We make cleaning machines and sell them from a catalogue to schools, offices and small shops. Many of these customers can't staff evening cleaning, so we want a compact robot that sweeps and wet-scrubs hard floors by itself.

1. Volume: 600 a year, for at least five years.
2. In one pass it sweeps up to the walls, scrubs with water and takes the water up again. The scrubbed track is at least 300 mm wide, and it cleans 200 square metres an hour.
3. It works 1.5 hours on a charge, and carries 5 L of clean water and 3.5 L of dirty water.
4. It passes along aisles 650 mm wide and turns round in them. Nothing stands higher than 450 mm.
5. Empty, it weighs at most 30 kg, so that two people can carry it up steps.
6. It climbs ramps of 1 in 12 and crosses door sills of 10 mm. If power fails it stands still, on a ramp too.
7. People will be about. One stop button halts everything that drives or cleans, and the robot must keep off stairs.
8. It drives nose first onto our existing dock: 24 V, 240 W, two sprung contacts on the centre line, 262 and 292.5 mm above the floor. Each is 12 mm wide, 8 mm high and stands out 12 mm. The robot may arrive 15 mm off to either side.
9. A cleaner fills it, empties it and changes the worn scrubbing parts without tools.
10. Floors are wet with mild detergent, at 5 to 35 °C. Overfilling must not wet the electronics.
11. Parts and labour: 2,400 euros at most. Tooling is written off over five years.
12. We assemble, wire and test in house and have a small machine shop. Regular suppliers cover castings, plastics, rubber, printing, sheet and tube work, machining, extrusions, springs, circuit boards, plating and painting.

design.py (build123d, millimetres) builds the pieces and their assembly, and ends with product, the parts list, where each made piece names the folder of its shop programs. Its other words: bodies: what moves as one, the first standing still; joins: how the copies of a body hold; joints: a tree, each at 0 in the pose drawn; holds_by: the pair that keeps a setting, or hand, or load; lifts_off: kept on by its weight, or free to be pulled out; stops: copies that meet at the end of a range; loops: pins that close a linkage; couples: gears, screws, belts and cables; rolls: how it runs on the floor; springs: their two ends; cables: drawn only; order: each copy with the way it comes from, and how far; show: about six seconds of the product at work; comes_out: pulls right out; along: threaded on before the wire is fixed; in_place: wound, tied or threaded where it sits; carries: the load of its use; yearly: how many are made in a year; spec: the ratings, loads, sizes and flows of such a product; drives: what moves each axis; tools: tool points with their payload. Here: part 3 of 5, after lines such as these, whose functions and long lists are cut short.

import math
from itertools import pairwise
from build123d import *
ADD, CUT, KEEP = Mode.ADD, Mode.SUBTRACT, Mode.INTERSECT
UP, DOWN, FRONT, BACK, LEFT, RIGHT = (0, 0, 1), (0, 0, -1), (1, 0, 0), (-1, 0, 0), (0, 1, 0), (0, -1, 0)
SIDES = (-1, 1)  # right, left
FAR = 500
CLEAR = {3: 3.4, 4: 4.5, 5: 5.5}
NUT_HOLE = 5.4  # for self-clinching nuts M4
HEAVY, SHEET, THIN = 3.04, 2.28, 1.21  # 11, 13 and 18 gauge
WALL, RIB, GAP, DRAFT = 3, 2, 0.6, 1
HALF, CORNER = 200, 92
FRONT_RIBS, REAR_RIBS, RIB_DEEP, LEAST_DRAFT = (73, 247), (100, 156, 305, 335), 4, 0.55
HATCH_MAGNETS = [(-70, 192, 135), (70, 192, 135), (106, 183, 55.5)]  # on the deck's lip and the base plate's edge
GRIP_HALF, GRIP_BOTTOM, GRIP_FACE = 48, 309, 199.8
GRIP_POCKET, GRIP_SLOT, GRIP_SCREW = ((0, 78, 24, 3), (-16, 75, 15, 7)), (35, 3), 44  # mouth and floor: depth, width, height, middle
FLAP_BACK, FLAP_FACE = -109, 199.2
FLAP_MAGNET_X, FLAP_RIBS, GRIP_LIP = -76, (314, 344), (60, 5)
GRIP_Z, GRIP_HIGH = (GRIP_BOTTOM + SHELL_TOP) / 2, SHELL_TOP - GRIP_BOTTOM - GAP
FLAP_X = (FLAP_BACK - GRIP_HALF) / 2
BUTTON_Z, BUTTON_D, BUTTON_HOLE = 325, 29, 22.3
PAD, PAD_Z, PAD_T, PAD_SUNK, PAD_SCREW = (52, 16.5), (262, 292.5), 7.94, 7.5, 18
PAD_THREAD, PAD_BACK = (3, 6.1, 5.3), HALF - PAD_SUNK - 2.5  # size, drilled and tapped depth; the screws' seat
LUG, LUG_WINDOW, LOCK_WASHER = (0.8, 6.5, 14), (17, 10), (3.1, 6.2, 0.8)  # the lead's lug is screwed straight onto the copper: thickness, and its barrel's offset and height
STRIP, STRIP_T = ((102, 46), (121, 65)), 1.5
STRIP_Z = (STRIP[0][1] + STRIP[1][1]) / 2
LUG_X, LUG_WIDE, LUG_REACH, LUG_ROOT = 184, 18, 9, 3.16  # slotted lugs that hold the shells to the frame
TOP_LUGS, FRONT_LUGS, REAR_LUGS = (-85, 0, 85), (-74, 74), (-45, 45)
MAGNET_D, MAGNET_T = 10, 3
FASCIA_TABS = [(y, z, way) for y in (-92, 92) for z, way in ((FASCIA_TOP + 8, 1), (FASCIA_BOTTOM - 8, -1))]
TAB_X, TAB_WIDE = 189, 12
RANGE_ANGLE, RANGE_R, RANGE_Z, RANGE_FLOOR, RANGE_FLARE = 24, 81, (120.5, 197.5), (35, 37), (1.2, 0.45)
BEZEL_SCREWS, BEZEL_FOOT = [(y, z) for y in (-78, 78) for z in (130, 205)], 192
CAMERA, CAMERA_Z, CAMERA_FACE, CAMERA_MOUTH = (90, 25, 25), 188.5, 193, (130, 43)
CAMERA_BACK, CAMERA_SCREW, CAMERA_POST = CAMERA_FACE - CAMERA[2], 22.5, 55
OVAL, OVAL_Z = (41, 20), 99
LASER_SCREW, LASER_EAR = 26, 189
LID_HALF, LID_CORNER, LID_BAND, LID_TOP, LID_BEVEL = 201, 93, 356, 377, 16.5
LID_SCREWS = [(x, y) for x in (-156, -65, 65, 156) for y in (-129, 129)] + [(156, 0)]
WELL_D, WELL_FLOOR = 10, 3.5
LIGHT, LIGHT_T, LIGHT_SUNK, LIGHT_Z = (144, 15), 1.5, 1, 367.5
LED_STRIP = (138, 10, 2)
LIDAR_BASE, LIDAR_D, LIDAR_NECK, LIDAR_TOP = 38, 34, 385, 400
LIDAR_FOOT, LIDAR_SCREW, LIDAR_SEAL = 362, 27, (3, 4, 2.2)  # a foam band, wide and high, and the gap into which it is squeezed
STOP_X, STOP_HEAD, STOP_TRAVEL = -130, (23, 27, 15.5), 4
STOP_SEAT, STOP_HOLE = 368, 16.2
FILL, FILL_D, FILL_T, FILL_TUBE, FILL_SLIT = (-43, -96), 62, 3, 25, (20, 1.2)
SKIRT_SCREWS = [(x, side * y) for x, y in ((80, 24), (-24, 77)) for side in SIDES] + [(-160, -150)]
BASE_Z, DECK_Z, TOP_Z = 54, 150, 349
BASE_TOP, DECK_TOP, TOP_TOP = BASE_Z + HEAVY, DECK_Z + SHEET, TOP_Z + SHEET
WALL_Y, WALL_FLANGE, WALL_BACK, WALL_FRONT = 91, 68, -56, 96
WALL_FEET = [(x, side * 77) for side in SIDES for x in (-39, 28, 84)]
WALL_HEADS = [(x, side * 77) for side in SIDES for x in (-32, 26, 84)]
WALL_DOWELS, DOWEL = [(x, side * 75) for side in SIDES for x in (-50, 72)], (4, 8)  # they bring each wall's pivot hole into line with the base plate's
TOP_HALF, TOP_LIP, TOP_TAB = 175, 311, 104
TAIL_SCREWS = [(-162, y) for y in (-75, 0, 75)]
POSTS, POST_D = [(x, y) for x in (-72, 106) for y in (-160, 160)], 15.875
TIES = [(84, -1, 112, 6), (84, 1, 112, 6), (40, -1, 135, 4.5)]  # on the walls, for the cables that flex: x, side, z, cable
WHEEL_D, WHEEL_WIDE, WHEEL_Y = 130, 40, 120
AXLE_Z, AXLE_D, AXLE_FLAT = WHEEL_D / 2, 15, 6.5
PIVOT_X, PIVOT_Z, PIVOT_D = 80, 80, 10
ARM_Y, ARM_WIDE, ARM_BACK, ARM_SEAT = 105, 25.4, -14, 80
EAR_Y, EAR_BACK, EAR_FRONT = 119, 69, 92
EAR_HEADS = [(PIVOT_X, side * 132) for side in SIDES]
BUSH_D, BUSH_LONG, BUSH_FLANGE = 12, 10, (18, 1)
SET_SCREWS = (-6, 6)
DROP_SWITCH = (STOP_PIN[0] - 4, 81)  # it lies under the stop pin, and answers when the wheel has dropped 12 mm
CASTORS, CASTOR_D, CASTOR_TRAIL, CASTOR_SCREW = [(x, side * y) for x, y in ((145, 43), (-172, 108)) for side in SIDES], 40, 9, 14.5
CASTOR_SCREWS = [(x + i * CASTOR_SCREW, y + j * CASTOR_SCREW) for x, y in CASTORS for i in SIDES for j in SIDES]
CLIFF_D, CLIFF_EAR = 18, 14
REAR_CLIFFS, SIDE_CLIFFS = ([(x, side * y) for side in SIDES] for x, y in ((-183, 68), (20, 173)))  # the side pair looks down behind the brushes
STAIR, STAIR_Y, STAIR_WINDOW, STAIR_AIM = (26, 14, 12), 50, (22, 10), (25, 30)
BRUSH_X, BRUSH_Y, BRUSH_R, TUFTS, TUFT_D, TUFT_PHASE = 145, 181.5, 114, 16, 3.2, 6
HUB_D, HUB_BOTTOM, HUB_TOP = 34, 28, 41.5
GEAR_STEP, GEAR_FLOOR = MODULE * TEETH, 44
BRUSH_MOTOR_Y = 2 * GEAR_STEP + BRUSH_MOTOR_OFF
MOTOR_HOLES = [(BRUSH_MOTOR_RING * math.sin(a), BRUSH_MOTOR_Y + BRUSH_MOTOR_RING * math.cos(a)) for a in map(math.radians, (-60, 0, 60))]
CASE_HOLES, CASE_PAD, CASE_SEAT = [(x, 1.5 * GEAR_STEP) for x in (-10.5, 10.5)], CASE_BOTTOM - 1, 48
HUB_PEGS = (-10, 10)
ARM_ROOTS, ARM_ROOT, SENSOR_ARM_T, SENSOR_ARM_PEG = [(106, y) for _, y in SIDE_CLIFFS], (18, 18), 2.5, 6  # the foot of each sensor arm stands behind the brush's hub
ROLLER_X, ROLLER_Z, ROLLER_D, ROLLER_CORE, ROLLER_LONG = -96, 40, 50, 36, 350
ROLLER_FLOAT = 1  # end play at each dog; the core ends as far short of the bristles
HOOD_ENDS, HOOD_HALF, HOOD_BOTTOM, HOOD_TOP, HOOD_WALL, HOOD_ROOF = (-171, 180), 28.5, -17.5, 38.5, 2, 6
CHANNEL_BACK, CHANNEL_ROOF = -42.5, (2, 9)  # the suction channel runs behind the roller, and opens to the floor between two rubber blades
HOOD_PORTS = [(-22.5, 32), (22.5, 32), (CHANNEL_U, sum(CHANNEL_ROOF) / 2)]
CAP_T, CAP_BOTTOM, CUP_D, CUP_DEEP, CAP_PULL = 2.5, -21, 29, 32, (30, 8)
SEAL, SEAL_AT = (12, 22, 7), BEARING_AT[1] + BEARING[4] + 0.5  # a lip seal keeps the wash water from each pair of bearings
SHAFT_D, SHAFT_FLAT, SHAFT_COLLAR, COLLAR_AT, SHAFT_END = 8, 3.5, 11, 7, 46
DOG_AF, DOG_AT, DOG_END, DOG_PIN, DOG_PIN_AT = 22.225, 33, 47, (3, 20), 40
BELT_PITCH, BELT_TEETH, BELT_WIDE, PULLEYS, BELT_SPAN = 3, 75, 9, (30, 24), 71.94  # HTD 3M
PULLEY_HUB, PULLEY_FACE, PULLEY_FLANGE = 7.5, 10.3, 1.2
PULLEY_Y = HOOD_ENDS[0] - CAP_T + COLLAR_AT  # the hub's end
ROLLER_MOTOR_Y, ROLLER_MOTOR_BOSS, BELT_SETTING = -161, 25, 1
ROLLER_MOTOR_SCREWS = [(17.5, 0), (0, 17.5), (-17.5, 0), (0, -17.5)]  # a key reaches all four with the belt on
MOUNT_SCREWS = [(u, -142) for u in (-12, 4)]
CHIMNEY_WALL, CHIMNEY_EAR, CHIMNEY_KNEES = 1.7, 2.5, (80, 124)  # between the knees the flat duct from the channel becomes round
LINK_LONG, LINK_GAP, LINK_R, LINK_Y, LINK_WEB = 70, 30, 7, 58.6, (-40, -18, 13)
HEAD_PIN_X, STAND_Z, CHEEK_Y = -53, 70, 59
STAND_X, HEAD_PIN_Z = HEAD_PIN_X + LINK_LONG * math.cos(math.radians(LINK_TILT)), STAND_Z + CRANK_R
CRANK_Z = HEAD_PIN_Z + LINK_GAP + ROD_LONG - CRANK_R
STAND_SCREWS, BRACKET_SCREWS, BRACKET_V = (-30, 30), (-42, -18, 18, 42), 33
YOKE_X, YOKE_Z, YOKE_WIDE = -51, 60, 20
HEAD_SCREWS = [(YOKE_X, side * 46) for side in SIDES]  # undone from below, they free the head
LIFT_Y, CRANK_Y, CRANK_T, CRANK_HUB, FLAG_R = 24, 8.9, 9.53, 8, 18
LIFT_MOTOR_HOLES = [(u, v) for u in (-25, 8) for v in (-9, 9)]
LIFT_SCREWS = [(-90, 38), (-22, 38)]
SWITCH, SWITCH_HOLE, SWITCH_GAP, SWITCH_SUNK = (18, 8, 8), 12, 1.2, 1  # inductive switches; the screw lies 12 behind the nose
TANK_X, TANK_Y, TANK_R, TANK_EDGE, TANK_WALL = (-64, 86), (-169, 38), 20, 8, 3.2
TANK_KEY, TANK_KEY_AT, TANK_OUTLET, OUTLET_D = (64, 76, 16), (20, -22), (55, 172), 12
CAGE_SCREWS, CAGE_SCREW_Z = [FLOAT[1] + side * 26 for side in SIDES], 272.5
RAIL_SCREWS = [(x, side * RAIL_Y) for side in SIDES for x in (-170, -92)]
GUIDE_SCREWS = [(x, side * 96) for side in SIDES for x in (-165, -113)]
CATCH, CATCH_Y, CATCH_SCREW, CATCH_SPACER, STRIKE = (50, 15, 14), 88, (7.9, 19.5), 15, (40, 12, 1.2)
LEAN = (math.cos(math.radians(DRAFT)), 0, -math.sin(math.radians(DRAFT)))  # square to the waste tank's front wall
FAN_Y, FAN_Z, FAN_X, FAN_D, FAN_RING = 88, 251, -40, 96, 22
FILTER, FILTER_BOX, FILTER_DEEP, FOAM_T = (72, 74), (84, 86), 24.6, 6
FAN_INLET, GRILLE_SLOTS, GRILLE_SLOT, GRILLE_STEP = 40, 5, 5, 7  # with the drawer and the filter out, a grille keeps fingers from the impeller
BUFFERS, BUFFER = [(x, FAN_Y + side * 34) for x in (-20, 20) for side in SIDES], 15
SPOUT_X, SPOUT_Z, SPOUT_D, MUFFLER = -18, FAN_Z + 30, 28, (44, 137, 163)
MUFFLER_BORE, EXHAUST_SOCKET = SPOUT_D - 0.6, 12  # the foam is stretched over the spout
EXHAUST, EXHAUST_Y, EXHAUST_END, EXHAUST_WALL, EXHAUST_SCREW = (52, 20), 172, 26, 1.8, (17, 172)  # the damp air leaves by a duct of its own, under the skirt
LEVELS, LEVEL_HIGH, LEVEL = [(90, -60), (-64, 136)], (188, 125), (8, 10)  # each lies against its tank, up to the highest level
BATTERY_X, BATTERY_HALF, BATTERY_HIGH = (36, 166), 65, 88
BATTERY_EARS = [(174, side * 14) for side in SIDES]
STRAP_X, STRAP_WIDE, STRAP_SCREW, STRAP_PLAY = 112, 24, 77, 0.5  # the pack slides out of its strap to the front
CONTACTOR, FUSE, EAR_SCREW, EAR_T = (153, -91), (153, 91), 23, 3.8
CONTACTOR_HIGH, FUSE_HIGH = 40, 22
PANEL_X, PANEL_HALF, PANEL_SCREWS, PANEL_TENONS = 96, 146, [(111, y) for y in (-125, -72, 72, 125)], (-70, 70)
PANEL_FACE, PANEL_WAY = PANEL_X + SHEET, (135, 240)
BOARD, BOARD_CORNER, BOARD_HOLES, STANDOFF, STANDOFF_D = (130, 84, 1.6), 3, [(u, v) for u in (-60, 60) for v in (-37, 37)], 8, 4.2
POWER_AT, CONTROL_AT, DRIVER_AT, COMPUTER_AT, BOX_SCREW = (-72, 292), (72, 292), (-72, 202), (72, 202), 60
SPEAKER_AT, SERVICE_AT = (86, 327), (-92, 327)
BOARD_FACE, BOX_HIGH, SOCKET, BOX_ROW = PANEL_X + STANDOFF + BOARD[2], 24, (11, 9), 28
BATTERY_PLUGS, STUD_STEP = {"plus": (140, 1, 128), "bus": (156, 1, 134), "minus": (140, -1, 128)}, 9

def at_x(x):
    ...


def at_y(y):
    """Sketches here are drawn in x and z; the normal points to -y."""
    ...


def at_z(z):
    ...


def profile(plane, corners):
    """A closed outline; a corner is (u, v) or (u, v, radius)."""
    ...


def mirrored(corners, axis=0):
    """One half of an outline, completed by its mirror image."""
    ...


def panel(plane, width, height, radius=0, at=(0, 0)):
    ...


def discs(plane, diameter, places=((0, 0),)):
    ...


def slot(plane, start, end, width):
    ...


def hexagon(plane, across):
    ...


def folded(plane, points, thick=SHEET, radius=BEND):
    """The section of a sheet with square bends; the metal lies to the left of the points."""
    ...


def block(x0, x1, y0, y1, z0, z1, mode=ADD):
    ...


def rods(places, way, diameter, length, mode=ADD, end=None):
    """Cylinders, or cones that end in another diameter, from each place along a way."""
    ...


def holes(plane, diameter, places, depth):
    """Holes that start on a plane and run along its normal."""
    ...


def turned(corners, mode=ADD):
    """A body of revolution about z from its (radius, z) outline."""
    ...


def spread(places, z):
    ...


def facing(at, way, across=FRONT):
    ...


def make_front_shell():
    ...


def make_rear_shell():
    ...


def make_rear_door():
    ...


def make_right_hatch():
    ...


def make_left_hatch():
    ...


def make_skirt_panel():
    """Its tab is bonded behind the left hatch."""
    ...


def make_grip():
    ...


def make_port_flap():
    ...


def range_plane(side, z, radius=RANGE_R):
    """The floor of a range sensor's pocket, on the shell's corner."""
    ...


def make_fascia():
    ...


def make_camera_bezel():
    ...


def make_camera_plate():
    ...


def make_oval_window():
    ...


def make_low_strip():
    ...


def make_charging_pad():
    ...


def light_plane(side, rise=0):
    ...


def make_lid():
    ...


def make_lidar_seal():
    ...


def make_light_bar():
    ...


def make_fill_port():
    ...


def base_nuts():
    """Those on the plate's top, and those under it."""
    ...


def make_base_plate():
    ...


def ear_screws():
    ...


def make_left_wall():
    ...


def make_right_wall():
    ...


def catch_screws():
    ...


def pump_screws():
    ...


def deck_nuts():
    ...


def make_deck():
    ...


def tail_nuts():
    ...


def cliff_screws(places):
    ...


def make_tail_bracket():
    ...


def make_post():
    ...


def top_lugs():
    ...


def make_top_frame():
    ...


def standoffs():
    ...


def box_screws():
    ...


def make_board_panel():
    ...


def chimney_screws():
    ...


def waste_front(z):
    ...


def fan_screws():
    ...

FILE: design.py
def make_fan_bracket():
    foot, face = DECK_TOP + BUFFER, at_x(FAN_X)
    with BuildPart() as bracket:
        extrude(folded(at_y(FAN_Y + 43), [(FAN_X, FAN_Z + 36), (FAN_X, foot), (BUFFERS[2][0] + 10, foot)]), 86)
        fillet([e for e in bracket.edges().filter_by(Axis.X) if e.center().Z > FAN_Z], 10)
        fillet([e for e in bracket.edges().filter_by(Axis.Z) if e.center().X > 0], 6)
        holes(face, FAN_INLET, [(FAN_Y, FAN_Z)], SHEET)
        holes(face, CLEAR[4], [(FAN_Y + u, FAN_Z + v) for u, v in fan_screws()], SHEET)
        holes(at_z(foot), CLEAR[4], BUFFERS, SHEET)
    return bracket.part


FILTER_RIM = at_z(FILTER_DEEP).rotated((-DRAFT, 0, 0))  # it leans as the waste tank's wall does


def make_filter_box():
    high = FILTER_DEEP + 1
    with BuildPart() as box:
        extrude(panel(at_z(high), FILTER[0] + 5, FILTER[1] + 5, 6.5), high, dir=DOWN, taper=DRAFT)
        extrude(panel(FILTER_RIM, *FILTER_BOX, 7), -2.5)
        extrude(panel(at_z(high), *FILTER, 4), high - 2.5, dir=DOWN, taper=DRAFT, mode=CUT)
        split(bisect_by=FILTER_RIM, keep=Keep.BOTTOM)
        for side in SIDES:  # the filter stands on these
            extrude(panel(at_z(1), FILTER[0] + 2, RIB, 0, (0, side * 30)), 5, taper=DRAFT)
        for v in [GRILLE_STEP * (k - (GRILLE_SLOTS - 1) / 2) for k in range(GRILLE_SLOTS)]:
            reach = math.sqrt((FAN_INLET - GRILLE_SLOT) ** 2 / 4 - v**2)
            extrude(slot(Plane.XY, (-reach, v), (reach, v), GRILLE_SLOT), 2.5, taper=DRAFT, mode=CUT)
        holes(Plane.XY, CLEAR[4], fan_screws(), 2.5)
    return box.part


def make_filter_seal():
    with BuildPart() as seal:
        extrude(panel(Plane.XY, *FILTER_BOX, 7), FOAM_T)
        extrude(panel(Plane.XY, *FILTER, 4), FOAM_T, mode=CUT)
    return seal.part


def make_muffler():
    with BuildPart() as muffler:
        rods([(0, 0, 0)], UP, MUFFLER[0], MUFFLER[2] - MUFFLER[1])
        holes(Plane.XY, MUFFLER_BORE, [(0, 0)], FAR)
    return muffler.part


def exhaust_section(z, wall=0):
    """The duct narrows upward, by the draft of its core."""
    inset = wall + (z - EXHAUST_END) * math.tan(math.radians(LEAST_DRAFT))
    return panel(at_z(z), *[size - 2 * inset for size in EXHAUST], FAR, (SPOUT_X, EXHAUST_Y))


def exhaust_way(mode=ADD):
    loft([exhaust_section(z, EXHAUST_WALL) for z in (EXHAUST_END, SPOUT_Z - 10)], ruled=True, mode=mode)


def exhaust_socket(mode=ADD):
    """It grips the muffler, which lets the blower move on its mounts."""
    grip, end = MUFFLER[0] - 1, EXHAUST_Y + EXHAUST[1] / 2 - 4
    rods([(SPOUT_X, MUFFLER[2] - EXHAUST_SOCKET, SPOUT_Z)], LEFT, grip + 0.3, EXHAUST_SOCKET, mode, end=grip)
    rods([(SPOUT_X, MUFFLER[2], SPOUT_Z)], LEFT, grip - 1, end - MUFFLER[2], mode, end=grip - 1.4)


def make_exhaust_duct():
    drum, middle = MUFFLER[0] + 4, [(SPOUT_X, EXHAUST_Y, SPOUT_Z)]
    with BuildPart() as duct:
        loft([exhaust_section(z) for z in (EXHAUST_END, SPOUT_Z)], ruled=True)
        for way, long in ((LEFT, EXHAUST[1] / 2 - 1.8), (RIGHT, EXHAUST_Y - MUFFLER[2] + EXHAUST_SOCKET)):
            rods(middle, way, drum, long, end=drum - 0.035 * long)
        extrude(slot(at_z(DECK_TOP), (SPOUT_X, EXHAUST_Y), EXHAUST_SCREW, 12), WALL)
        exhaust_way(CUT)
        exhaust_socket(CUT)
        holes(at_z(DECK_TOP), CLEAR[4], [EXHAUST_SCREW], WALL)
    return duct.part


def circuit_board():
    extrude(panel(Plane.XY, *BOARD[:2], BOARD_CORNER), BOARD[2])
    holes(Plane.XY, 3.2, BOARD_HOLES, BOARD[2])


def make_power_board():
    with BuildPart() as board:
        circuit_board()
    return board.part


def make_control_board():
    with BuildPart() as board:
        circuit_board()
    return board.part


# Standard parts

def make_screw(kind, d, length):
    """ISO 7380 button heads, ISO 4762 caps, ISO 4026 set screws and pan-head tapping screws."""
    r, tip = d / 2, 0.12 * d
    with BuildPart() as screw:
        if kind == "set":
            turned([(0, -length), (r - tip, -length), (r, tip - length), (r, 0), (0, 0)])
            extrude(hexagon(Plane.XY, d / 2), -d / 2, mode=CUT)
            return screw.part
        head, high = {"button": (0.95 * d, 0.55 * d), "cap": (0.75 * d + 0.5, d), "tapping": (0.95 * d, 0.83 * d)}[kind]
        crown = [(head, high, 0.3)] if kind == "cap" else [(head, 0.3 * high), (0.72 * head, 0.75 * high), (0.42 * head, high)]
        point = [(0.1 * d, -length), (r, 0.8 * d - length)] if kind == "tapping" else [(r - tip, -length), (r, tip - length)]
        turned([(0, -length), *point, (r, 0), (head, 0), *crown, (0, high)])
        if kind == "tapping":
            for wide, long in ((0.9 * d, 0.2 * d), (0.2 * d, 0.9 * d)):
                extrude(panel(at_z(high), wide, long), -0.6 * high, mode=CUT)
        else:
            extrude(hexagon(at_z(high), d * (0.8 if kind == "cap" else 0.63)), -0.58 * high, mode=CUT)
    return screw.part

def make_ring(bore, outside, high):
    with BuildPart() as ring:
        rods([(0, 0, 0)], UP, outside, high)
        if bore:
            holes(Plane.XY, bore, [(0, 0)], high)
    return ring.part


def make_dowel(d, length):
    with BuildPart() as dowel:
        rods([(0, 0, 0)], UP, d, length)
        chamfer(dowel.edges().filter_by(GeomType.CIRCLE), 0.1 * d)
    return dowel.part


def make_bearing_outer(size):
    """The outer ring with its seals."""
    return make_ring(size[1] + 0.1, size[3], size[4]) - Pos(0, 0, size[4] - 0.3) * make_ring(0, size[2], 0.3) - make_ring(0, size[2], 0.3)


def make_clip(groove, outside, thick):
    with BuildPart() as clip:
        rods([(0, 0, 0)], UP, outside, thick)
        holes(Plane.XY, groove, [(0, 0)], thick)
        extrude(profile(Plane.XY, [(0, -0.42 * groove), (0.4 * groove, -0.42 * groove), (outside, -0.9 * groove), (outside, 0.9 * groove), (0.4 * groove, 0.42 * groove), (0, 0.42 * groove)]), thick, mode=CUT)
    return clip.part


def make_bush():
    bore, flange = PIVOT_D / 2 + 0.02, BUSH_FLANGE[1]
    with BuildPart() as bush:
        turned([(bore, flange), (BUSH_FLANGE[0] / 2, flange), (BUSH_FLANGE[0] / 2, 0), (BUSH_D / 2, 0), (BUSH_D / 2, flange - BUSH_LONG), (bore, flange - BUSH_LONG)])
    return bush.part


def make_shoulder_screw(d, long, size, thread_long, head, high):
    """The shoulder's end seats on z = 0."""
    with BuildPart() as pin:
        turned([(0, -thread_long), (size / 2 - 0.4, -thread_long), (size / 2, 0.4 - thread_long), (size / 2, 0), (d / 2, 0), (d / 2, long), (head / 2, long), (head / 2, long + high, 0.4), (0, long + high)])
        extrude(hexagon(at_z(long + high), d / 2), -high / 2, mode=CUT)
    return pin.part


def make_thumb_screw():
    with BuildPart() as screw:
        turned([(0, -12), (1.6, -12), (2, -11.6), (2, 0), (4, 0), (4, 6), (8, 6, 0.4), (8, 9.5, 0.4), (0, 9.5)])
        with Locations((0, 0, 7.75)), PolarLocations(8, 46):
            Box(0.6, 0.6, 3.5, rotation=(0, 0, 45), mode=CUT)
    return screw.part


def make_spring_pin(d, length):
    with BuildPart() as pin:
        rods([(0, 0, -length / 2)], UP, d, length)
        chamfer(pin.edges().filter_by(GeomType.CIRCLE), 0.1 * d)
        holes(at_z(-length), 0.6 * d, [(0, 0)], 2 * length)
        block(0, d, -0.06 * d, 0.06 * d, -length, length, CUT)
    return pin.part


def make_shaft_seal():
    """Its open side lies on z = 0, toward the water."""
    r, outside, wide = SEAL[0] / 2, SEAL[1] / 2, SEAL[2]
    with BuildPart() as seal:
        turned([(outside - 0.3, wide), (outside, wide - 0.7), (outside, 0.7), (outside - 0.3, 0), (outside - 1.3, 0), (outside - 1.3, wide - 2), (r + 2.2, wide - 2), (r + 2.5, 0.6), (r + 1.6, 0.4), (r, 2), (r + 1.5, wide)])
    return seal.part


def make_clinch_nut():
    with BuildPart() as nut:
        turned([(2, -0.9), (NUT_HOLE / 2, -0.9), (NUT_HOLE / 2, 0), (3.95, 0), (3.95, 2), (2, 2)])
    return nut.part


def make_lock_nut():
    with BuildPart() as nut:
        extrude(hexagon(Plane.XY, 7), 3.2)
        rods([(0, 0, 3.2)], UP, 6.6, 1.8, end=5.6)
        holes(Plane.XY, 4, [(0, 0)], 5)
    return nut.part


def make_tie(cable):
    """Round a cable along x and the sheet behind it, whose face lies on y = 0."""
    def loop(grow):
        r, back = cable / 2 + grow, SHEET + grow
        return profile(at_x(-1.8), [(back, -r, grow + 0.1), (back, r, grow + 0.1), (-cable - grow, r, r - 0.1), (-cable - grow, -r, r - 0.1)])

    with BuildPart() as tie:
        extrude(loop(1.2), 3.6)
        block(-3.1, 3.1, SHEET + 0.5, SHEET + 4.6, -3.2, 3.2)
        extrude(loop(0), 3.6, mode=CUT)
    return tie.part


# Bought units. The hub motor's z points outward from the wheel's inner face.

STATOR_Z, STATOR_D, POLES = (10, 30), 93, 27


def make_hub_axle():
    inner, shoulder = ARM_Y - ARM_WIDE / 2 - WHEEL_Y, ARM_Y + ARM_WIDE / 2 - WHEEL_Y
    with BuildPart() as axle:
        turned([(4, inner), (AXLE_D / 2 - 0.6, inner), (AXLE_D / 2 - 0.01, inner + 0.6), (AXLE_D / 2 - 0.01, shoulder), (8.5, shoulder), (8.5, 17), (28, 17), (28, 23), (8.5, 23), (8.5, 36), (0, 36), (0, 14), (4, 14)])
        block(-AXLE_D, -AXLE_FLAT, -AXLE_D, AXLE_D, inner, shoulder, CUT)
    return axle.part


def make_hub_stator():
    with BuildPart() as stator:
        with BuildSketch(at_z(STATOR_Z[0])):
            Circle(STATOR_D / 2)
            Circle(28, mode=CUT)
            with PolarLocations(40.5, POLES):
                Rectangle(13, 4, mode=CUT)
        extrude(amount=STATOR_Z[1] - STATOR_Z[0])
    return stator.part


def make_hub_winding():
    with BuildPart() as winding:
        with BuildSketch(at_z(STATOR_Z[0] - 1)):
            with PolarLocations(39, POLES):
                Rectangle(10, 4)
        extrude(amount=STATOR_Z[1] - STATOR_Z[0] + 2)
        for z, way in zip(STATOR_Z, SIDES):
            turned([(33, z), (45, z), (45, z + 4 * way, 3), (33, z + 4 * way, 3)])
    return winding.part


def make_hub_rotor():
    with BuildPart() as rotor:
        turned([(50, 3), (54, 3), (54, WHEEL_WIDE), (0, WHEEL_WIDE), (0, 37), (11, 37), (11, 36), (13, 36), (13, 31), (16, 31), (16, 37), (50, 37)])
    return rotor.part


def make_hub_brake():
    """Springs press its armature on the rotor's lining; its coil draws it back."""
    with BuildPart() as brake:
        turned([(17, 23), (27.8, 23), (27.8, 32.6), (26, 32.6), (26, 32.9), (27.8, 32.9), (27.8, 35.3), (17, 35.3)])
    return brake.part


def make_hub_magnets():
    with BuildPart() as magnets:
        with BuildSketch(at_z(STATOR_Z[0])):
            Circle(50)
            Circle(STATOR_D / 2 + 0.5, mode=CUT)
            with PolarLocations(STATOR_D / 2 + 1, 30):
                Rectangle(3, 1, mode=CUT)
        extrude(amount=STATOR_Z[1] - STATOR_Z[0])
    return magnets.part


def make_hub_cover():
    with BuildPart() as cover:
        turned([(8.7, 0), (54, 0), (54, 3), (16, 3), (16, 7.5), (13, 7.5), (13, 2.5), (8.7, 2.5)])
    return cover.part


def make_tyre():
    r = WHEEL_D / 2
    with BuildPart() as tyre:
        grooves = [p for z in (13, 25) for p in ((r, z), (r - 2, z), (r - 2, z + 2), (r, z + 2))]
        turned([(54, 0), (r, 0, 5), *grooves, (r, WHEEL_WIDE, 5), (54, WHEEL_WIDE)])
    return tyre.part


def make_castor_plate():
    with BuildPart() as plate:
        extrude(panel(at_z(BASE_Z), 38, 38, 4), -2)
        turned([(0, BASE_Z - 1), (13, BASE_Z - 1), (13, 47), (4, 47), (4, 43.4), (7, 43.4), (7, 41.8), (0, 41.8)])
        holes(at_z(0), CLEAR[4], [(i * CASTOR_SCREW, j * CASTOR_SCREW) for i in SIDES for j in SIDES], FAR)
    return plate.part


def make_castor_fork():
    with BuildPart() as fork:
        rods([(0, 0, 43.5)], UP, 30, 3.4)
        for y in (10, -8):
            extrude(profile(at_y(y), [(11, 44), (-11, 44), (-CASTOR_TRAIL - 6, 14, 4), (-CASTOR_TRAIL + 4, 14, 4)]), 2)
        rods([(-CASTOR_TRAIL, -10, CASTOR_D / 2)], LEFT, 5, 20)
        holes(at_z(43), 8.1, [(0, 0)], 5)
    return fork.part


def make_castor_wheel():
    with BuildPart() as wheel:
        turned([(2.55, -7.8), (6, -7.8), (6, -7.5), (CASTOR_D / 2, -7.5, 3), (CASTOR_D / 2, 7.5, 3), (6, 7.5), (6, 7.8), (2.55, 7.8)])
    return wheel.part


def make_brush_motor():
    with BuildPart() as motor:
        rods([(0, BRUSH_MOTOR_Y, BASE_TOP)], UP, 37, 24)
        rods([(0, BRUSH_MOTOR_Y, BASE_TOP)], UP, 34.5, 55)
        rods([(0, BRUSH_MOTOR_Y, BASE_TOP)], UP, 10, 58)
        rods([(0, 2 * GEAR_STEP, BASE_TOP)], DOWN, 12, 6)
        rods([(0, 2 * GEAR_STEP, BASE_TOP - 6)], UP, 6.05, 12, CUT)
        rods(spread(MOTOR_HOLES, BASE_TOP), UP, 3, 3.5, CUT)
    return motor.part


def make_motor_shaft(diameter, flat, length, flat_long):
    """A gear motor's output, from 6 inside its face along +z, with a flat toward -y."""
    with BuildPart() as shaft:
        rods([(0, 0, -6)], UP, diameter, length + 6)
        chamfer(shaft.faces().sort_by(Axis.Z)[-1].edges(), 0.4)
        block(-diameter, diameter, -diameter, -flat, length - flat_long, length, CUT)
    return shaft.part


def make_tufts():
    with BuildPart() as tufts:
        turned([(CLEAR[3] / 2, HUB_BOTTOM - 3), (HUB_D / 2 - 4, HUB_BOTTOM - 3), (HUB_D / 2 - 0.5, HUB_BOTTOM - 1.5), (HUB_D / 2 - 0.5, HUB_BOTTOM), (CLEAR[3] / 2, HUB_BOTTOM)])
        holes(at_z(0), 3.1, [(x, 0) for x in HUB_PEGS], FAR)
        for row, (root, tip) in enumerate(((HUB_BOTTOM - 1.7, 1.55), (HUB_BOTTOM - 1.7, 3))):
            start, end = Vector(HUB_D / 2 - 3, 0, root), Vector(BRUSH_R, 0, tip)
            with PolarLocations(0, TUFTS, TUFT_PHASE + row * 180 / TUFTS), Locations(Plane(start, z_dir=end - start).location):
                Cone(TUFT_D / 2 - 0.3, TUFT_D / 2, (end - start).length, align=(Align.CENTER, Align.CENTER, Align.MIN))
    return tufts.part


def make_roller():
    """Along z: a core with twelve rows of bristles, a bore over each bearing cup and a socket for each dog."""
    half, lead = ROLLER_LONG / 2, CAP_T + 0.5
    with BuildPart() as roller:
        with BuildSketch(at_z(-half)):
            Circle(ROLLER_CORE / 2)
            with PolarLocations(ROLLER_D / 2 - 4, 12):
                Rectangle(10, 4)
            Circle(ROLLER_D / 2, mode=KEEP)
        extrude(amount=ROLLER_LONG)
        for side in SIDES:
            rods([(0, 0, side * half)], (0, 0, -side), ROLLER_CORE, ROLLER_FLOAT, CUT)
            rods([(0, 0, side * half)], (0, 0, -side), CUP_D + 2, CUP_DEEP + ROLLER_FLOAT + 0.5 - lead, CUT)
            extrude(hexagon(at_z(side * half), DOG_AF + 0.3), -side * (DOG_END + ROLLER_FLOAT - lead), mode=CUT)
        rods([(0, 0, -half)], UP, 14, ROLLER_LONG, CUT)
    return roller.part


def make_roller_motor():
    """Its lead plugs into the socket on its side, behind the right hatch."""
    with BuildPart() as motor:
        rods([(0, 0, 0)], DOWN, 42, 41.5)
        rods([(0, 0, 0)], DOWN, 41.8, 108.5)
        rods([(0, 0, 0)], DOWN, 14, 112)
        rods([(0, -18, -84)], RIGHT, 11, 8)
        rods([(0, 0, 0)], UP, ROLLER_MOTOR_BOSS, 2.5)
        rods([(0, 0, -6)], UP, SHAFT_D + 0.05, 10, CUT)
        rods(spread(ROLLER_MOTOR_SCREWS, 0), DOWN, 4, 8, CUT)
    return motor.part


def make_pulley(teeth, hub, phase):
    """HTD 3M; its hub ends on z = 0, and its set screws lie toward -y and -x."""
    r, flange = teeth * BELT_PITCH / math.tau - 0.38, PULLEY_HUB + PULLEY_FLANGE
    with BuildPart() as pulley:
        rods([(0, 0, 0)], UP, hub, PULLEY_HUB)
        with BuildSketch(at_z(flange)):
            Circle(r)
            with PolarLocations(r - 0.3, teeth, phase - 90):
                Circle(1.1, mode=CUT)
        extrude(amount=PULLEY_FACE)
        rods([(0, 0, PULLEY_HUB), (0, 0, flange + PULLEY_FACE)], UP, 2 * r + 4, PULLEY_FLANGE)
        holes(Plane.XY, SHAFT_D + 0.02, [(0, 0)], FAR)
        for way in (RIGHT, BACK):
            rods([(0, 0, PULLEY_HUB / 2)], way, 4, hub, CUT)
    return pulley.part


def belt_point(s, out):
    """The point s along the pitch line from under the roller's pulley, and so far outside it."""
    big, small = (n * BELT_PITCH / math.tau for n in PULLEYS)
    lean, loop = math.asin((big - small) / BELT_SPAN), BELT_TEETH * BELT_PITCH
    s %= loop
    side, s = (1, s) if s <= loop / 2 else (-1, loop - s)
    wrap, run = big * (math.pi / 2 + lean), BELT_SPAN * math.cos(lean)
    if s <= wrap + run:
        angle, along = min(s, wrap) / big - math.pi / 2, max(s - wrap, 0)
        return side * ((big + out) * math.cos(angle) - along * math.sin(lean)), (big + out) * math.sin(angle) + along * math.cos(lean)
    angle = lean + (s - wrap - run) / small
    return side * (small + out) * math.cos(angle), BELT_SPAN + (small + out) * math.sin(angle)


def make_belt():
    with BuildPart() as belt:
        with BuildSketch():
            Polygon(*[belt_point(k * BELT_PITCH / 2, 0.8) for k in range(2 * BELT_TEETH)], align=None)
            Polygon(*[belt_point(k * BELT_PITCH + u, out) for k in range(BELT_TEETH) for u, out in ((-0.95, -0.36), (-0.5, -1.5), (0.5, -1.5), (0.95, -0.36))], align=None, mode=CUT)
        extrude(amount=BELT_WIDE)
    return belt.part


def make_lift_motor():
    with BuildPart() as motor:
        extrude(panel(at_z(-2), 46, 32, 2, (-8.5, 0)), -23)
        rods(spread(LIFT_MOTOR_HOLES, 0), DOWN, 7.5, 2)
        rods([(-31.5, 0, -13.5)], BACK, 24.4, 31)
        rods([(-31.5, 0, -13.5)], BACK, 8, 34)
        rods([(0, 0, -2)], UP, 10, 2.8)
        rods([(0, 0, -6)], UP, 6.05, 10, CUT)
        rods(spread(LIFT_MOTOR_HOLES, 0), DOWN, 3, 5, CUT)
    return motor.part


def make_switch(sunk):
    """Its nose lies on x = 0; a limit switch senses ahead of it, a drop switch above it."""
    with BuildPart() as switch:
        extrude(panel(Plane.XY, *SWITCH[:2], 1, (SWITCH[0] / 2, 0)), SWITCH[2])
        holes(Plane.XY, 3.2, [(SWITCH_HOLE, 0)], SWITCH[2])
        if sunk:
            holes(at_z(SWITCH[2] - sunk), 6, [(SWITCH_HOLE, 0)], sunk)
    return switch.part


def make_cliff_sensor():
    with BuildPart() as sensor:
        extrude(slot(Plane.XY, (0, 0), (CLIFF_EAR, 0), 9), -3)
        turned([(0, 0), (CLIFF_D / 2, 0), (CLIFF_D / 2, -18, 3), (4, -18), (4, -17), (0, -17)])
        holes(at_z(-3), CLEAR[3], [(CLIFF_EAR, 0)], 3)
    return sensor.part


def stair_aim(side):
    down, out = map(math.radians, STAIR_AIM)
    return side * math.cos(down) * math.sin(out), -math.sin(down), math.cos(down) * math.cos(out)


def make_stair_sensor(side):
    """Its adhesive face lies on z = 0; the lens lies aslant in it."""
    with BuildPart() as sensor:
        extrude(panel(Plane.XY, *STAIR[:2], 2), -STAIR[2])
        extrude(panel(Plane.XY, *STAIR_WINDOW, 2), -6, mode=CUT)
        rods([(-side * 2, 1.5, -7.5)], stair_aim(side), 6, 4.5)
    return sensor.part


def make_battery():
    long, middle = BATTERY_X[1] - BATTERY_X[0], (sum(BATTERY_X) / 2, 0)
    with BuildPart() as pack:
        extrude(panel(at_z(5), long, 2 * BATTERY_HALF, 0, middle), BATTERY_HIGH - 5)
        fillet(pack.edges(), 4)
        for side in SIDES:  # runners
            block(BATTERY_X[0] + 4, BATTERY_X[1], side * 37, side * 49, 0, 9)
        extrude(panel(Plane.XY, 16, 104, 3, (BATTERY_EARS[0][0] - 1, 0)), EAR_T)
        holes(Plane.XY, CLEAR[4], BATTERY_EARS, EAR_T)
        for x, side, z in BATTERY_PLUGS.values():
            rods([(x, side * (BATTERY_HALF - 1), z - BASE_TOP)], (0, side, 0), 9, 3)
    return pack.part


def eared(span=EAR_SCREW, wide=14):
    extrude(slot(Plane.XY, (-span, 0), (span, 0), wide), EAR_T)
    holes(Plane.XY, CLEAR[4], [(side * span, 0) for side in SIDES], EAR_T)


def make_contactor():
    with BuildPart() as contactor:
        eared()
        turned([(0, 0), (17, 0), (17, CONTACTOR_HIGH, 3), (0, CONTACTOR_HIGH)])
        rods([(side * STUD_STEP, 0, CONTACTOR_HIGH) for side in SIDES], UP, 5, 6)
    return contactor.part


def make_fuse():
    with BuildPart() as fuse:
        eared()
        extrude(panel(Plane.XY, 34, 22, 3), FUSE_HIGH)
        rods([(side * STUD_STEP, 0, FUSE_HIGH) for side in SIDES], UP, 5, 6)
    return fuse.part


NIPPLE_Z = TANK_OUTLET[1] - DECK_TOP


def make_valve():
    with BuildPart() as valve:
        eared()
        extrude(panel(Plane.XY, 22, 22, 3), 28)
        rods([(0, 0, 28)], UP, 20, 24)
        rods([(0, -19, NIPPLE_Z)], LEFT, 5, 38)
    return valve.part


def make_pump():
    with BuildPart() as pump:
        eared()
        extrude(panel(Plane.XY, 32, 30, 5), 46)
        rods([(0, 0, 46)], UP, 28, 36)
        rods([(0, 0, NIPPLE_Z)], RIGHT, 5, 23)
        rods([(0, 8, 38)], BACK, 5, 24)
    return pump.part


def make_electronics_box(plugs):
    """A finned case with two ears and rows of keyed sockets."""
    with BuildPart() as case:
        extrude(panel(Plane.XY, 2 * BOX_SCREW + 14, 40, 5), EAR_T)
        holes(Plane.XY, CLEAR[4], [(side * BOX_SCREW, 0) for side in SIDES], EAR_T)
        extrude(panel(Plane.XY, 106, 70, 4), BOX_HIGH - 6)
        with BuildSketch(at_z(BOX_HIGH - 6)):
            with GridLocations(8, 0, 13, 1):
                Rectangle(3, 40)
        extrude(amount=6)
        for u, v in plugs.values():
            extrude(panel(at_z(BOX_HIGH - 6), *SOCKET, 1, (u, v)), 6)
            extrude(panel(at_z(BOX_HIGH - 6), 3, 2, 0, (u, v + SOCKET[1] / 2)), 6)
    return case.part


def make_blower():
    spout = SPOUT_X - FAN_X - SHEET
    with BuildPart() as blower:
        turned([(0, 0), (FAN_D / 2, 0, 3), (FAN_D / 2, 40, 5), (26, 40), (26, 82, 4), (0, 82)])
        rods([(0, SPOUT_Z - FAN_Z, spout)], FRONT, SPOUT_D, 62)
        turned([(0, 0), (20, 0), (20, 10), (FAN_D / 2 - 3, 10), (FAN_D / 2 - 3, 37), (3.03, 37), (3.03, 60), (0, 60)], CUT)
        rods([(20, SPOUT_Z - FAN_Z, spout + 2)], FRONT, SPOUT_D - 8, 42, CUT)
        rods(spread(fan_screws(), 0), UP, 4, 7, CUT)
    return blower.part


def make_impeller():
    with BuildPart() as impeller:
        turned([(0, 26), (6, 26), (6, 33), (40, 33), (40, 35), (3, 35), (3, 60), (0, 60)])
        with BuildSketch(at_z(13)):
            with PolarLocations(27, 9):
                Rectangle(25, 1.5, rotation=35)
        extrude(amount=20)
    return impeller.part


def make_buffer():
    with BuildPart() as buffer:
        turned([(0, -10), (2, -10), (2, 0), (BUFFER / 2, 0), (BUFFER / 2, BUFFER), (2, BUFFER), (2, BUFFER + 10), (0, BUFFER + 10)])
    return buffer.part


def make_filter():
    """Its foam edge is squeezed into the box."""
    with BuildPart() as cartridge:
        extrude(panel(Plane.XY, FILTER[0] + 1, FILTER[1] + 1, 4.5), 17)
        with BuildSketch(at_z(3)):
            with GridLocations(5, 0, 13, 1):
                Rectangle(3, FILTER[1] - 10)
        extrude(amount=FILTER_DEEP, mode=CUT)
    return cartridge.part


def make_slab(wide, long, high, radius=1):
    with BuildPart() as slab:
        extrude(panel(Plane.XY, wide, long, radius), high)
    return slab.part


def make_level_sensor(high):
    with BuildPart() as sensor:
        extrude(panel(Plane.XY, *LEVEL, 2), high)
        holes(Plane.XY, 3, [(0, 0)], 7)
    return sensor.part


def make_catch():
    """Its poles lie on x = 0; the slots set it against the strike plate."""
    long, deep, high = CATCH
    with BuildPart() as catch:
        extrude(panel(Plane.XY, deep - 0.8, long, 3, (CATCH_SCREW[0], 0)), 3)
        extrude(panel(Plane.XY, deep - 0.8, 27, 0, (CATCH_SCREW[0], 0)), high)
        block(0, 1, -11.5, 11.5, high / 2 - 5, high / 2 + 5)
        for side in SIDES:
            extrude(panel(Plane.XY, 6, 3.5, FAR, (CATCH_SCREW[0], side * CATCH_SCREW[1])), 3, mode=CUT)
    return catch.part


def make_strainer():
    """Its rubber neck is squeezed in the tank's hole."""
    neck = OUTLET_D / 2 + 0.5
    with BuildPart() as strainer:
        turned([(0, -28), (5.5, -28), (5.5, -TANK_WALL - 3), (neck + 0.4, -TANK_WALL - 0.3), (neck, -TANK_WALL - 0.3), (neck, 0), (9, 0), (9, 3), (2.5, 3), (2.5, 13), (1.5, 13), (1.5, -24), (0, -24)])
    return strainer.part


def make_drain_cock():
    """Its rubber neck is squeezed in the tank's floor, at z = 0; spout and tap point to -y."""
    neck, middle = OUTLET_D / 2 + 0.5, -40
    with BuildPart() as cock:
        turned([(3.5, TANK_WALL + 1.5), (5.5, TANK_WALL + 1.5), (neck + 0.4, TANK_WALL + 0.3), (neck, TANK_WALL + 0.3), (neck, 0), (9, 0), (9, -3), (6, -3), (6, middle + 9), (7.5, middle + 9), (7.5, middle - 9, 2),
                (0, middle - 9), (0, middle), (3.5, middle)])
        rods([(0, 0, middle - 4)], RIGHT, 8, 34)
        rods([(0, -10, middle - 4)], RIGHT, 5, 24, CUT)
        rods([(0, 0, middle + 5)], RIGHT, 6, 20)
        extrude(panel(at_y(-18), 22, 5, FAR, (0, middle + 5)), 9)
    return cock.part


def make_ring_lug():
    """Its ring lies on z = 0, and its barrel is bent up."""
    thick, offset, high = LUG
    with BuildPart() as lug:
        extrude(slot(Plane.XY, (0, 0), (offset - 2, 0), 7), thick)
        rods([(offset, 0, 0)], UP, 4, high)
        holes(Plane.XY, 3.2, [(0, 0)], thick)
    return lug.part


def make_barb():
    with BuildPart() as barb:
        extrude(hexagon(Plane.XY, 8), 3)
        rods([(0, 0, -5)], UP, 5, 18)
        rods([(0, 0, -5)], UP, 2.5, 18, CUT)
    return barb.part


def make_grommet(hole, bore, outside, inside, flange, wall=SHEET):
    with BuildPart() as grommet:
        turned([(bore / 2, -flange), (inside / 2, -flange, 0.8), (inside / 2, 0), (hole / 2, 0), (hole / 2, wall), (outside / 2, wall), (outside / 2, wall + flange, 0.8), (bore / 2, wall + flange)])
    return grommet.part


def make_camera():
    with BuildPart() as camera:
        extrude(panel(Plane.XY, *CAMERA[:2], 8), CAMERA[2] + 0.5)
        fillet(camera.faces().sort_by(Axis.Z)[-1].edges(), 1.5)
        face = at_z(CAMERA[2] - 0.5)
        for u, size in ((-22, 12), (21, 12)):
            holes(face, size, [(u, 1)], 1)
            extrude(discs(face, size / 2, [(u, 1)]), 0.8)
        extrude(panel(face, 11, 8, 2, (-5, 1)), 1, mode=CUT)
        extrude(discs(face, 4, [(-5, 1)]), 0.8)
        extrude(panel(face, 3, 9, 1, (8, 1)), 1, mode=CUT)
        holes(Plane.XY, 3, [(side * CAMERA_SCREW, 0) for side in SIDES], 6)
    return camera.part


def make_range_sensor():
    with BuildPart() as sensor:
        extrude(panel(Plane.XY, *RANGE_FLOOR, 3), -10)
        extrude(panel(Plane.XY, 30, 33, 2.5), 2.2)
    return sensor.part


def make_line_laser():
    with BuildPart() as laser:
        extrude(slot(Plane.XY, (-LASER_SCREW, 0), (LASER_SCREW, 0), 9), -2.5)
        extrude(panel(at_z(-12), 36, 18, 3), 19.5)
        holes(at_z(-2.5), CLEAR[3], [(side * LASER_SCREW, 0) for side in SIDES], 2.5)
    return laser.part


def make_power_button():
    with BuildPart() as button:
        turned([(0, 0.8), (9.6, 0.8), (9.6, 0.2), (10.4, 0.2), (10.4, 0.9), (BUTTON_D / 2, 0.9, 0.5), (BUTTON_D / 2, 0), (11, 0), (11, -12), (8, -12), (8, -22), (0, -22)])
    return button.part


def make_panel_insert(proud):
    """A snap-in part for a cut-out of 13.2 x 19.4."""
    with BuildPart() as insert:
        extrude(panel(Plane.XY, 15, 21, 1), 2)
        extrude(panel(Plane.XY, 13, 19.2, 0.5), -12)
        extrude(profile(at_x(-3), mirrored([(9, -SHEET - 4), (10.2, -SHEET - 0.1), (9, -SHEET - 0.1)])), 6)
        extrude(panel(at_z(2), 8, 14, 1), proud, mode=ADD if proud > 0 else CUT)
    return insert.part


def make_speaker():
    with BuildPart() as speaker:
        turned([(0, 0), (10, 0), (10, 8), (18, 13), (18, 15), (16, 15), (5, 11), (0, 12)])
    return speaker.part


def make_stop_body():
    with BuildPart() as body:
        turned([(0, -30), (7.5, -30), (7.5, -14), (8, -14), (8, 0), (10, 0), (10, 3), (5.05, 3), (5.05, -10), (0, -10)])
    return body.part


def make_stop_head():
    low, wide, high = STOP_HEAD
    top = LID_TOP - STOP_SEAT + high
    with BuildPart() as head:
        turned([(0, -4), (5, -4), (5, 3 + STOP_TRAVEL), (low / 2 - 0.2, 3 + STOP_TRAVEL), (wide / 2 - 0.7, top - 5.5), (wide / 2, top - 5.5), (wide / 2, top, 1.2), (wide / 2 - 2.5, top), (wide / 2 - 5, top - 0.6), (0, top - 0.6)])
    return head.part


def make_lidar_base():
    with BuildPart() as base:
        extrude(panel(at_z(LIDAR_FOOT), LIDAR_BASE, LIDAR_BASE, 4), LIDAR_NECK - LIDAR_FOOT)
        extrude(slot(at_z(LIDAR_FOOT), (0, -LIDAR_SCREW), (0, LIDAR_SCREW), 9), 2)
        holes(at_z(LIDAR_FOOT), CLEAR[3], [(0, side * LIDAR_SCREW) for side in SIDES], 2)
        holes(at_z(LIDAR_NECK - 12), 10.05, [(0, 0)], 12)
    return base.part


def make_lidar_head():
    with BuildPart() as head:
        turned([(0, LIDAR_NECK - 12), (5, LIDAR_NECK - 12), (5, LIDAR_NECK + 0.3), (LIDAR_D / 2, LIDAR_NECK + 0.3), (LIDAR_D / 2, LIDAR_TOP, 1.2), (0, LIDAR_TOP)])
    return head.part


# Where things stand

OUT = [(0, side, 0) for side in SIDES]
HEAD = Pos(ROLLER_X, 0, ROLLER_Z)
CAPS = [HEAD * facing((0, HOOD_ENDS[0] - CAP_T, 0), RIGHT), HEAD * facing((0, HOOD_ENDS[1] + CAP_T, 0), LEFT, BACK)]
ROLLER_PULLEY = HEAD * facing((0, PULLEY_Y, 0), RIGHT)
MOTOR_PULLEY = HEAD * facing((0, PULLEY_Y, BELT_SPAN), RIGHT, UP)
ROLLER_MOTOR = HEAD * facing((0, ROLLER_MOTOR_Y, BELT_SPAN), RIGHT, UP)
WHEELS = [facing((0, side * WHEEL_Y, AXLE_Z), (0, side, 0)) for side in SIDES]
BRUSHES = [Pos(BRUSH_X, side * BRUSH_Y) * Rot(0, 0, 90 + 90 * side) for side in SIDES]
LIFT = facing((HEAD_PIN_X, LIFT_Y, CRANK_Z), RIGHT)
CRANK = facing((HEAD_PIN_X, CRANK_Y + CRANK_T, CRANK_Z), RIGHT)
PIVOT_PINS = [facing((PIVOT_X, side * (EAR_Y + HEAVY), PIVOT_Z), (0, -side, 0), UP) for side in SIDES]
LINK_AXES = [(x, z + k * LINK_GAP) for x, z in ((STAND_X, STAND_Z), (HEAD_PIN_X, HEAD_PIN_Z)) for k in (0, 1)]
LINK_PINS = [facing((x, 0, z), RIGHT) for x, z in LINK_AXES]
DROP_SWITCHES = [Pos(DROP_SWITCH[0], side * DROP_SWITCH[1], BASE_TOP + SHEET) for side in SIDES]
LIMIT_SWITCHES = [facing((HEAD_PIN_X + way * (FLAG_R + SWITCH_GAP), LIFT_Y - HEAVY, CRANK_Z), RIGHT, (way, 0, 0)) for way in SIDES]
CLIFFS = spread(REAR_CLIFFS, BASE_Z) + spread(SIDE_CLIFFS, BASE_Z - SENSOR_ARM_T)
STAIRS = [facing((HALF - WALL, side * STAIR_Y, STRIP_Z), FRONT, LEFT) for side in SIDES]
BLOWER = facing((FAN_X + SHEET, FAN_Y, FAN_Z), FRONT, LEFT)
FILTER_AT = facing((FAN_X, FAN_Y, FAN_Z), BACK, RIGHT)
TIE_PLACES = [Pos(x, side * (WALL_Y - SHEET), z) * Rot(0, 0, 90 - 90 * side) for x, side, z, _ in TIES]
STOP_AT = Pos(STOP_X, 0, STOP_SEAT)
PAD_LUGS = [facing((HALF - PAD_SUNK, 0, z), BACK, RIGHT) for z in PAD_Z]
LED_STRIPS = [light_plane(side, -WALL - LED_STRIP[2]).location for side in SIDES]
PANEL_INSERTS = [facing((SERVICE_AT[0], side * TOP_HALF, SERVICE_AT[1]), (0, side, 0)) for side in SIDES]


def on_front(x, y, z):
    return facing((x, y, z), FRONT, LEFT)


def seats(points, way):
    return [Plane(point, z_dir=way).location for point in points]


def seats_on(places, points, way=UP):
    return [place * seat for place in places for seat in seats(points, way)]


# Each screw's seat, by its size and its job; all are stainless, and the machine screws have a locking patch
SCREWS = {
    "Button screw M4x8": {
        "wall feet": seats(spread(WALL_FEET, BASE_Z), DOWN),
        "wall heads": seats(spread(WALL_HEADS + EAR_HEADS, DECK_TOP), UP),
        "tail": seats(spread(TAIL_SCREWS, DECK_TOP), UP),
        "lift bracket": seats(spread(LIFT_SCREWS, DECK_TOP), UP),
        "front castors": seats(spread(CASTOR_SCREWS[:8], BASE_Z - 2), DOWN),
        "rear castors": seats(spread(CASTOR_SCREWS[8:], BASE_Z - 2), DOWN),
        "stand": seats([(STAND_X, y, BASE_TOP + HEAVY) for y in STAND_SCREWS], UP),
        "strap": seats([(STRAP_X, side * STRAP_SCREW, BASE_TOP + THIN) for side in SIDES], UP),
        "pump and valve": seats(spread(pump_screws(), DECK_TOP + EAR_T), UP),
        "exhaust": seats(spread([EXHAUST_SCREW], DECK_TOP + WALL), UP),
        "guides": seats(spread(GUIDE_SCREWS, TOP_TOP), UP),
        "panel": seats(spread(PANEL_SCREWS, DECK_TOP + SHEET), UP),
        "boxes": seats([(PANEL_FACE + EAR_T, y, z) for y, z in box_screws()], FRONT),
        "shell top": seats(spread(top_lugs(), TOP_TOP + WALL), UP),
        "shell bottom": seats([(LUG_X, y, BASE_Z - WALL) for y in FRONT_LUGS] + [(-LUG_X, y, BASE_Z - WALL) for y in REAR_LUGS], DOWN),
        "lid": seats(spread(LID_SCREWS, TOP_TOP + WELL_FLOOR), UP),
        "head": seats(spread(HEAD_SCREWS, YOKE_Z - HEAVY), DOWN),
        "head bracket": seats_on([HEAD], [(HOOD_HALF + HEAVY, y, BRACKET_V) for y in BRACKET_SCREWS], FRONT),
        "motor mount": seats_on([HEAD], spread(MOUNT_SCREWS, HOOD_TOP + SHEET)),
        "chimney": seats_on([HEAD], spread(chimney_screws(), CHANNEL_ROOF[1] + CHIMNEY_EAR)),
        "roller motor": seats_on([ROLLER_MOTOR], spread(ROLLER_MOTOR_SCREWS, SHEET)),
    },
    "Button screw M4x10": {
        "skirt": seats(spread(SKIRT_SCREWS, BASE_Z - WELL_FLOOR), DOWN),
        "battery": seats(spread(BATTERY_EARS, BASE_TOP + EAR_T), UP),
        "contactor and fuse": seats(spread(ear_screws(), BASE_TOP + EAR_T), UP),
        "blower": seats_on([FILTER_AT], spread(fan_screws(), 2.5)),
    },
    "Button screw M5x12": {"post feet": seats(spread(POSTS, DECK_Z), DOWN), "post heads": seats(spread(POSTS, TOP_TOP), UP)},

    "Button screw M3x6": {
        "lift motor": seats_on([LIFT], spread(LIFT_MOTOR_HOLES, HEAVY)),
        "boards": seats([(BOARD_FACE, y, z) for y, z in standoffs()], FRONT),
        "camera": seats([(CAMERA_BACK - THIN, side * CAMERA_SCREW, CAMERA_Z) for side in SIDES], BACK),
        "rear cliffs": seats(spread(cliff_screws(REAR_CLIFFS), BASE_Z - 3), DOWN),
        "sensor arms": seats(spread(ARM_ROOTS, BASE_Z - 3), DOWN),
        "pads": seats([(PAD_BACK, side * PAD_SCREW, z) for z in PAD_Z for side in SIDES], BACK),
        "pad lugs": seats_on(PAD_LUGS, [(0, 0, LUG[0] + LOCK_WASHER[2])]),
    },
    "Button screw M3x8": {
        "levels and spacers": seats(spread(LEVELS + catch_screws(), DECK_Z), DOWN),
        "catch": seats(spread(catch_screws(), DECK_TOP + CATCH_SPACER + 3), UP),
    },
    "Button screw M3x10": {
        "drive cap": seats_on(CAPS[:1], spread(HOOD_PORTS[2:], 0)),
        "guard": seats_on(CAPS[:1], spread(HOOD_PORTS[:2], 2)),
        "limit switches": seats_on(LIMIT_SWITCHES, [(SWITCH_HOLE, 0, SWITCH[2] - SWITCH_SUNK)]),
        "hubs": seats_on(BRUSHES, [(0, 0, HUB_BOTTOM - 3)], DOWN),
    },
    "Cap screw M3x12": {"brush motors": seats_on(BRUSHES, spread(MOTOR_HOLES, CASE_SEAT), DOWN)},
    "Cap screw M3x14": {"drop switches": seats_on(DROP_SWITCHES, [(SWITCH_HOLE, 0, SWITCH[2])])},
    "Cap screw M3x16": {"gear cases": seats_on(BRUSHES, spread(CASE_HOLES, CASE_PAD), DOWN)},
    "Tapping screw 2.9x9.5": {
        "fascia": seats([(TAB_X - 2.5, y, z) for y, z, _ in FASCIA_TABS], BACK),
        "bezel": seats([(BEZEL_FOOT - 2.5, y, z) for y, z in BEZEL_SCREWS], BACK),
        "laser": seats([(LASER_EAR - 2.5, side * LASER_SCREW, OVAL_Z) for side in SIDES], BACK),
        "lidar": seats([(0, side * LIDAR_SCREW, LIDAR_FOOT) for side in SIDES], DOWN),
        "side cliffs": seats(spread(cliff_screws(SIDE_CLIFFS), BASE_Z - SENSOR_ARM_T - 3), DOWN),
        "float cage": seats([(waste_front(CAGE_SCREW_Z), y, CAGE_SCREW_Z) for y in CAGE_SCREWS], LEAN),
    },
    "Tapping screw 3.5x9.5": {"rails": seats(spread(RAIL_SCREWS, DECK_Z), DOWN)},
    "Tapping screw 3.5x13": {
        "grips": [seat for side in SIDES for seat in seats([(way * GRIP_SCREW, side * (TOP_HALF - SHEET), GRIP_Z) for way in SIDES], (0, -side, 0))],
        "camera plate": seats([(CAMERA_BACK - THIN, side * CAMERA_POST, CAMERA_Z) for side in SIDES], BACK),
    },
    "Set screw M5x8": {"axles": seats([(-AXLE_FLAT - 8, side * ARM_Y + y, AXLE_Z) for side in SIDES for y in SET_SCREWS], BACK)},
    "Set screw M4x5": {"crank": seats_on([CRANK], [(-2.5 - 5, 0, CRANK_T / 2)], BACK)},
    "Set screw M4x4": {
        "roller pulley": seats_on([ROLLER_PULLEY], [(0, -SHAFT_FLAT - 4, PULLEY_HUB / 2)], RIGHT) + seats_on([ROLLER_PULLEY], [(-SHAFT_D / 2 - 4, 0, PULLEY_HUB / 2)], BACK),
        "motor pulley": seats_on([MOTOR_PULLEY], [(0, -3 - 4, PULLEY_HUB / 2)], RIGHT) + seats_on([MOTOR_PULLEY], [(-SHAFT_D / 2 - 4, 0, PULLEY_HUB / 2)], BACK),
    },
}
# Self-clinching nuts, by the sheet that they are pressed into
NUTS = {
    "Base plate-1": seats(spread(base_nuts()[0], BASE_TOP), UP) + seats(spread(base_nuts()[1], BASE_Z) + spread(EAR_HEADS, DECK_Z - HEAVY), DOWN),
    **{wall: seats(spread(WALL_FEET[half], BASE_TOP + SHEET), UP) + seats(spread(WALL_HEADS[half], DECK_Z - SHEET), DOWN) for wall, half in (("Right wall-1", slice(3)), ("Left wall-1", slice(3, 6)))},
    "Deck-1": seats(spread(deck_nuts(), DECK_Z), DOWN),
    "Tail bracket-1": seats(spread(tail_nuts(), BASE_Z + SHEET), UP) + seats(spread(TAIL_SCREWS, DECK_Z - SHEET), DOWN),
    "Top frame-1": seats(spread(LID_SCREWS + top_lugs(), TOP_Z), DOWN),
    "Board panel-1": seats([(PANEL_X, y, z) for y, z in box_screws()], BACK),
    "Lift bracket-1": seats(spread(LIFT_SCREWS, DECK_Z - HEAVY), DOWN),
    "Head yoke-1": seats(spread(HEAD_SCREWS, YOKE_Z + HEAVY), UP),
    **{f"Drawer guide-{n}": seats(spread(GUIDE_SCREWS[2 * n - 2:2 * n], TOP_Z - THIN), DOWN) for n in (1, 2)},
}
STANDARDS = {"Button": "ISO7380", "Cap": "ISO4762", "Tapping": "TAPPING", "Set": "ISO4026"}


def screw_size(name):
    kind, _, size = name.split()
    return kind.lower(), *map(float, size.lstrip("M").split("x"))


def screws(name):
    return many(make_screw(*screw_size(name)), [seat for job in SCREWS[name].values() for seat in job])


def many(piece, places):
    return [place * piece for place in places]


if __name__ == "__main__":
    here = Location()
    assembly = Compound(children=[
        here * make_base_plate(),  # Base plate-1
        here * make_right_wall(),  # Right wall-1
        here * make_left_wall(),  # Left wall-1
        *many(make_dowel(*DOWEL), [Pos(x, y, BASE_Z) for x, y in WALL_DOWELS]),  # Wall dowel
        here * make_deck(),  # Deck-1
        here * make_tail_bracket(),  # Tail bracket-1
        *many(make_post(), [Pos(x, y, DECK_TOP) for x, y in POSTS]),  # Post
        here * make_top_frame(),  # Top frame-1
        here * make_board_panel(),  # Board panel-1
        here * make_front_shell(),  # Front shell-1
        here * make_rear_shell(),  # Rear shell-1
        here * make_rear_door(),  # Rear door-1
        here * make_right_hatch(),  # Right hatch-1
        here * make_left_hatch(),  # Left hatch-1
        here * make_skirt_panel(),  # Skirt panel-1
        *many(make_grip(), [facing((0, side * GRIP_FACE, GRIP_Z), (0, side, 0), (-side, 0, 0)) for side in SIDES]),  # Grip
        *many(make_port_flap(), [facing((FLAP_X, side * FLAP_FACE, GRIP_Z), (0, side, 0)) for side in SIDES]),  # Port flap
        *many(make_ring(0, MAGNET_D, MAGNET_T), [facing((x, side * y, z), (0, side, 0)) for side in SIDES for x, y, z in HATCH_MAGNETS + [(FLAP_MAGNET_X, TOP_HALF, GRIP_Z)]]),  # Magnet
        here * make_fascia(),  # Fascia-1
        here * make_camera_bezel(),  # Camera bezel-1
        on_front(CAMERA_BACK, 0, CAMERA_Z) * make_camera(),  # Depth camera-1
        on_front(CAMERA_BACK - THIN, 0, CAMERA_Z) * make_camera_plate(),  # Camera plate-1
        *many(make_range_sensor(), [range_plane(side, z, RANGE_R - 2.5).location for side in SIDES for z in RANGE_Z]),  # Range sensor
        on_front(HALF - STRIP_T, 0, OVAL_Z) * make_oval_window(),  # Oval window-1
        on_front(LASER_EAR, 0, OVAL_Z) * make_line_laser(),  # Line laser-1
        Pos(HALF - STRIP_T, 0, 0) * make_low_strip(),  # Low strip-1
        on_front(HALF - WALL - 10, 0, STRIP_Z) * make_slab(44, 14, 10),  # Dock receiver-1
        STAIRS[0] * make_stair_sensor(-1),  # Right stair sensor-1
        STAIRS[1] * make_stair_sensor(1),  # Left stair sensor-1
        *many(make_charging_pad(), [on_front(HALF - PAD_SUNK, 0, z) for z in PAD_Z]),  # Charging pad
        *many(make_ring_lug(), PAD_LUGS),  # Ring lug
        *many(make_ring(*LOCK_WASHER), [lug * Pos(0, 0, LUG[0]) for lug in PAD_LUGS]),  # Lock washer
        on_front(HALF, 0, BUTTON_Z) * make_power_button(),  # Power button-1
        on_front(HALF - WALL - 3, 0, BUTTON_Z) * make_ring(22, 27, 3),  # Power button nut-1
        on_front(HALF - WALL - 1, 62, BUTTON_Z) * make_slab(50, 12, 1),  # Antenna-1
        here * make_lid(),  # Lid-1
        *many(make_light_bar(), [light_plane(side, -LIGHT_SUNK).location for side in SIDES]),  # Light bar
        *many(make_slab(*LED_STRIP), LED_STRIPS),  # LED strip
        Pos(*FILL, LID_TOP) * make_fill_port(),  # Fill port-1
        here * make_lidar_base(),  # Lidar base-1
        here * make_lidar_head(),  # Lidar head-1
        Pos(0, 0, LID_TOP - WALL - LIDAR_SEAL[1]) * make_lidar_seal(),  # Lidar seal-1
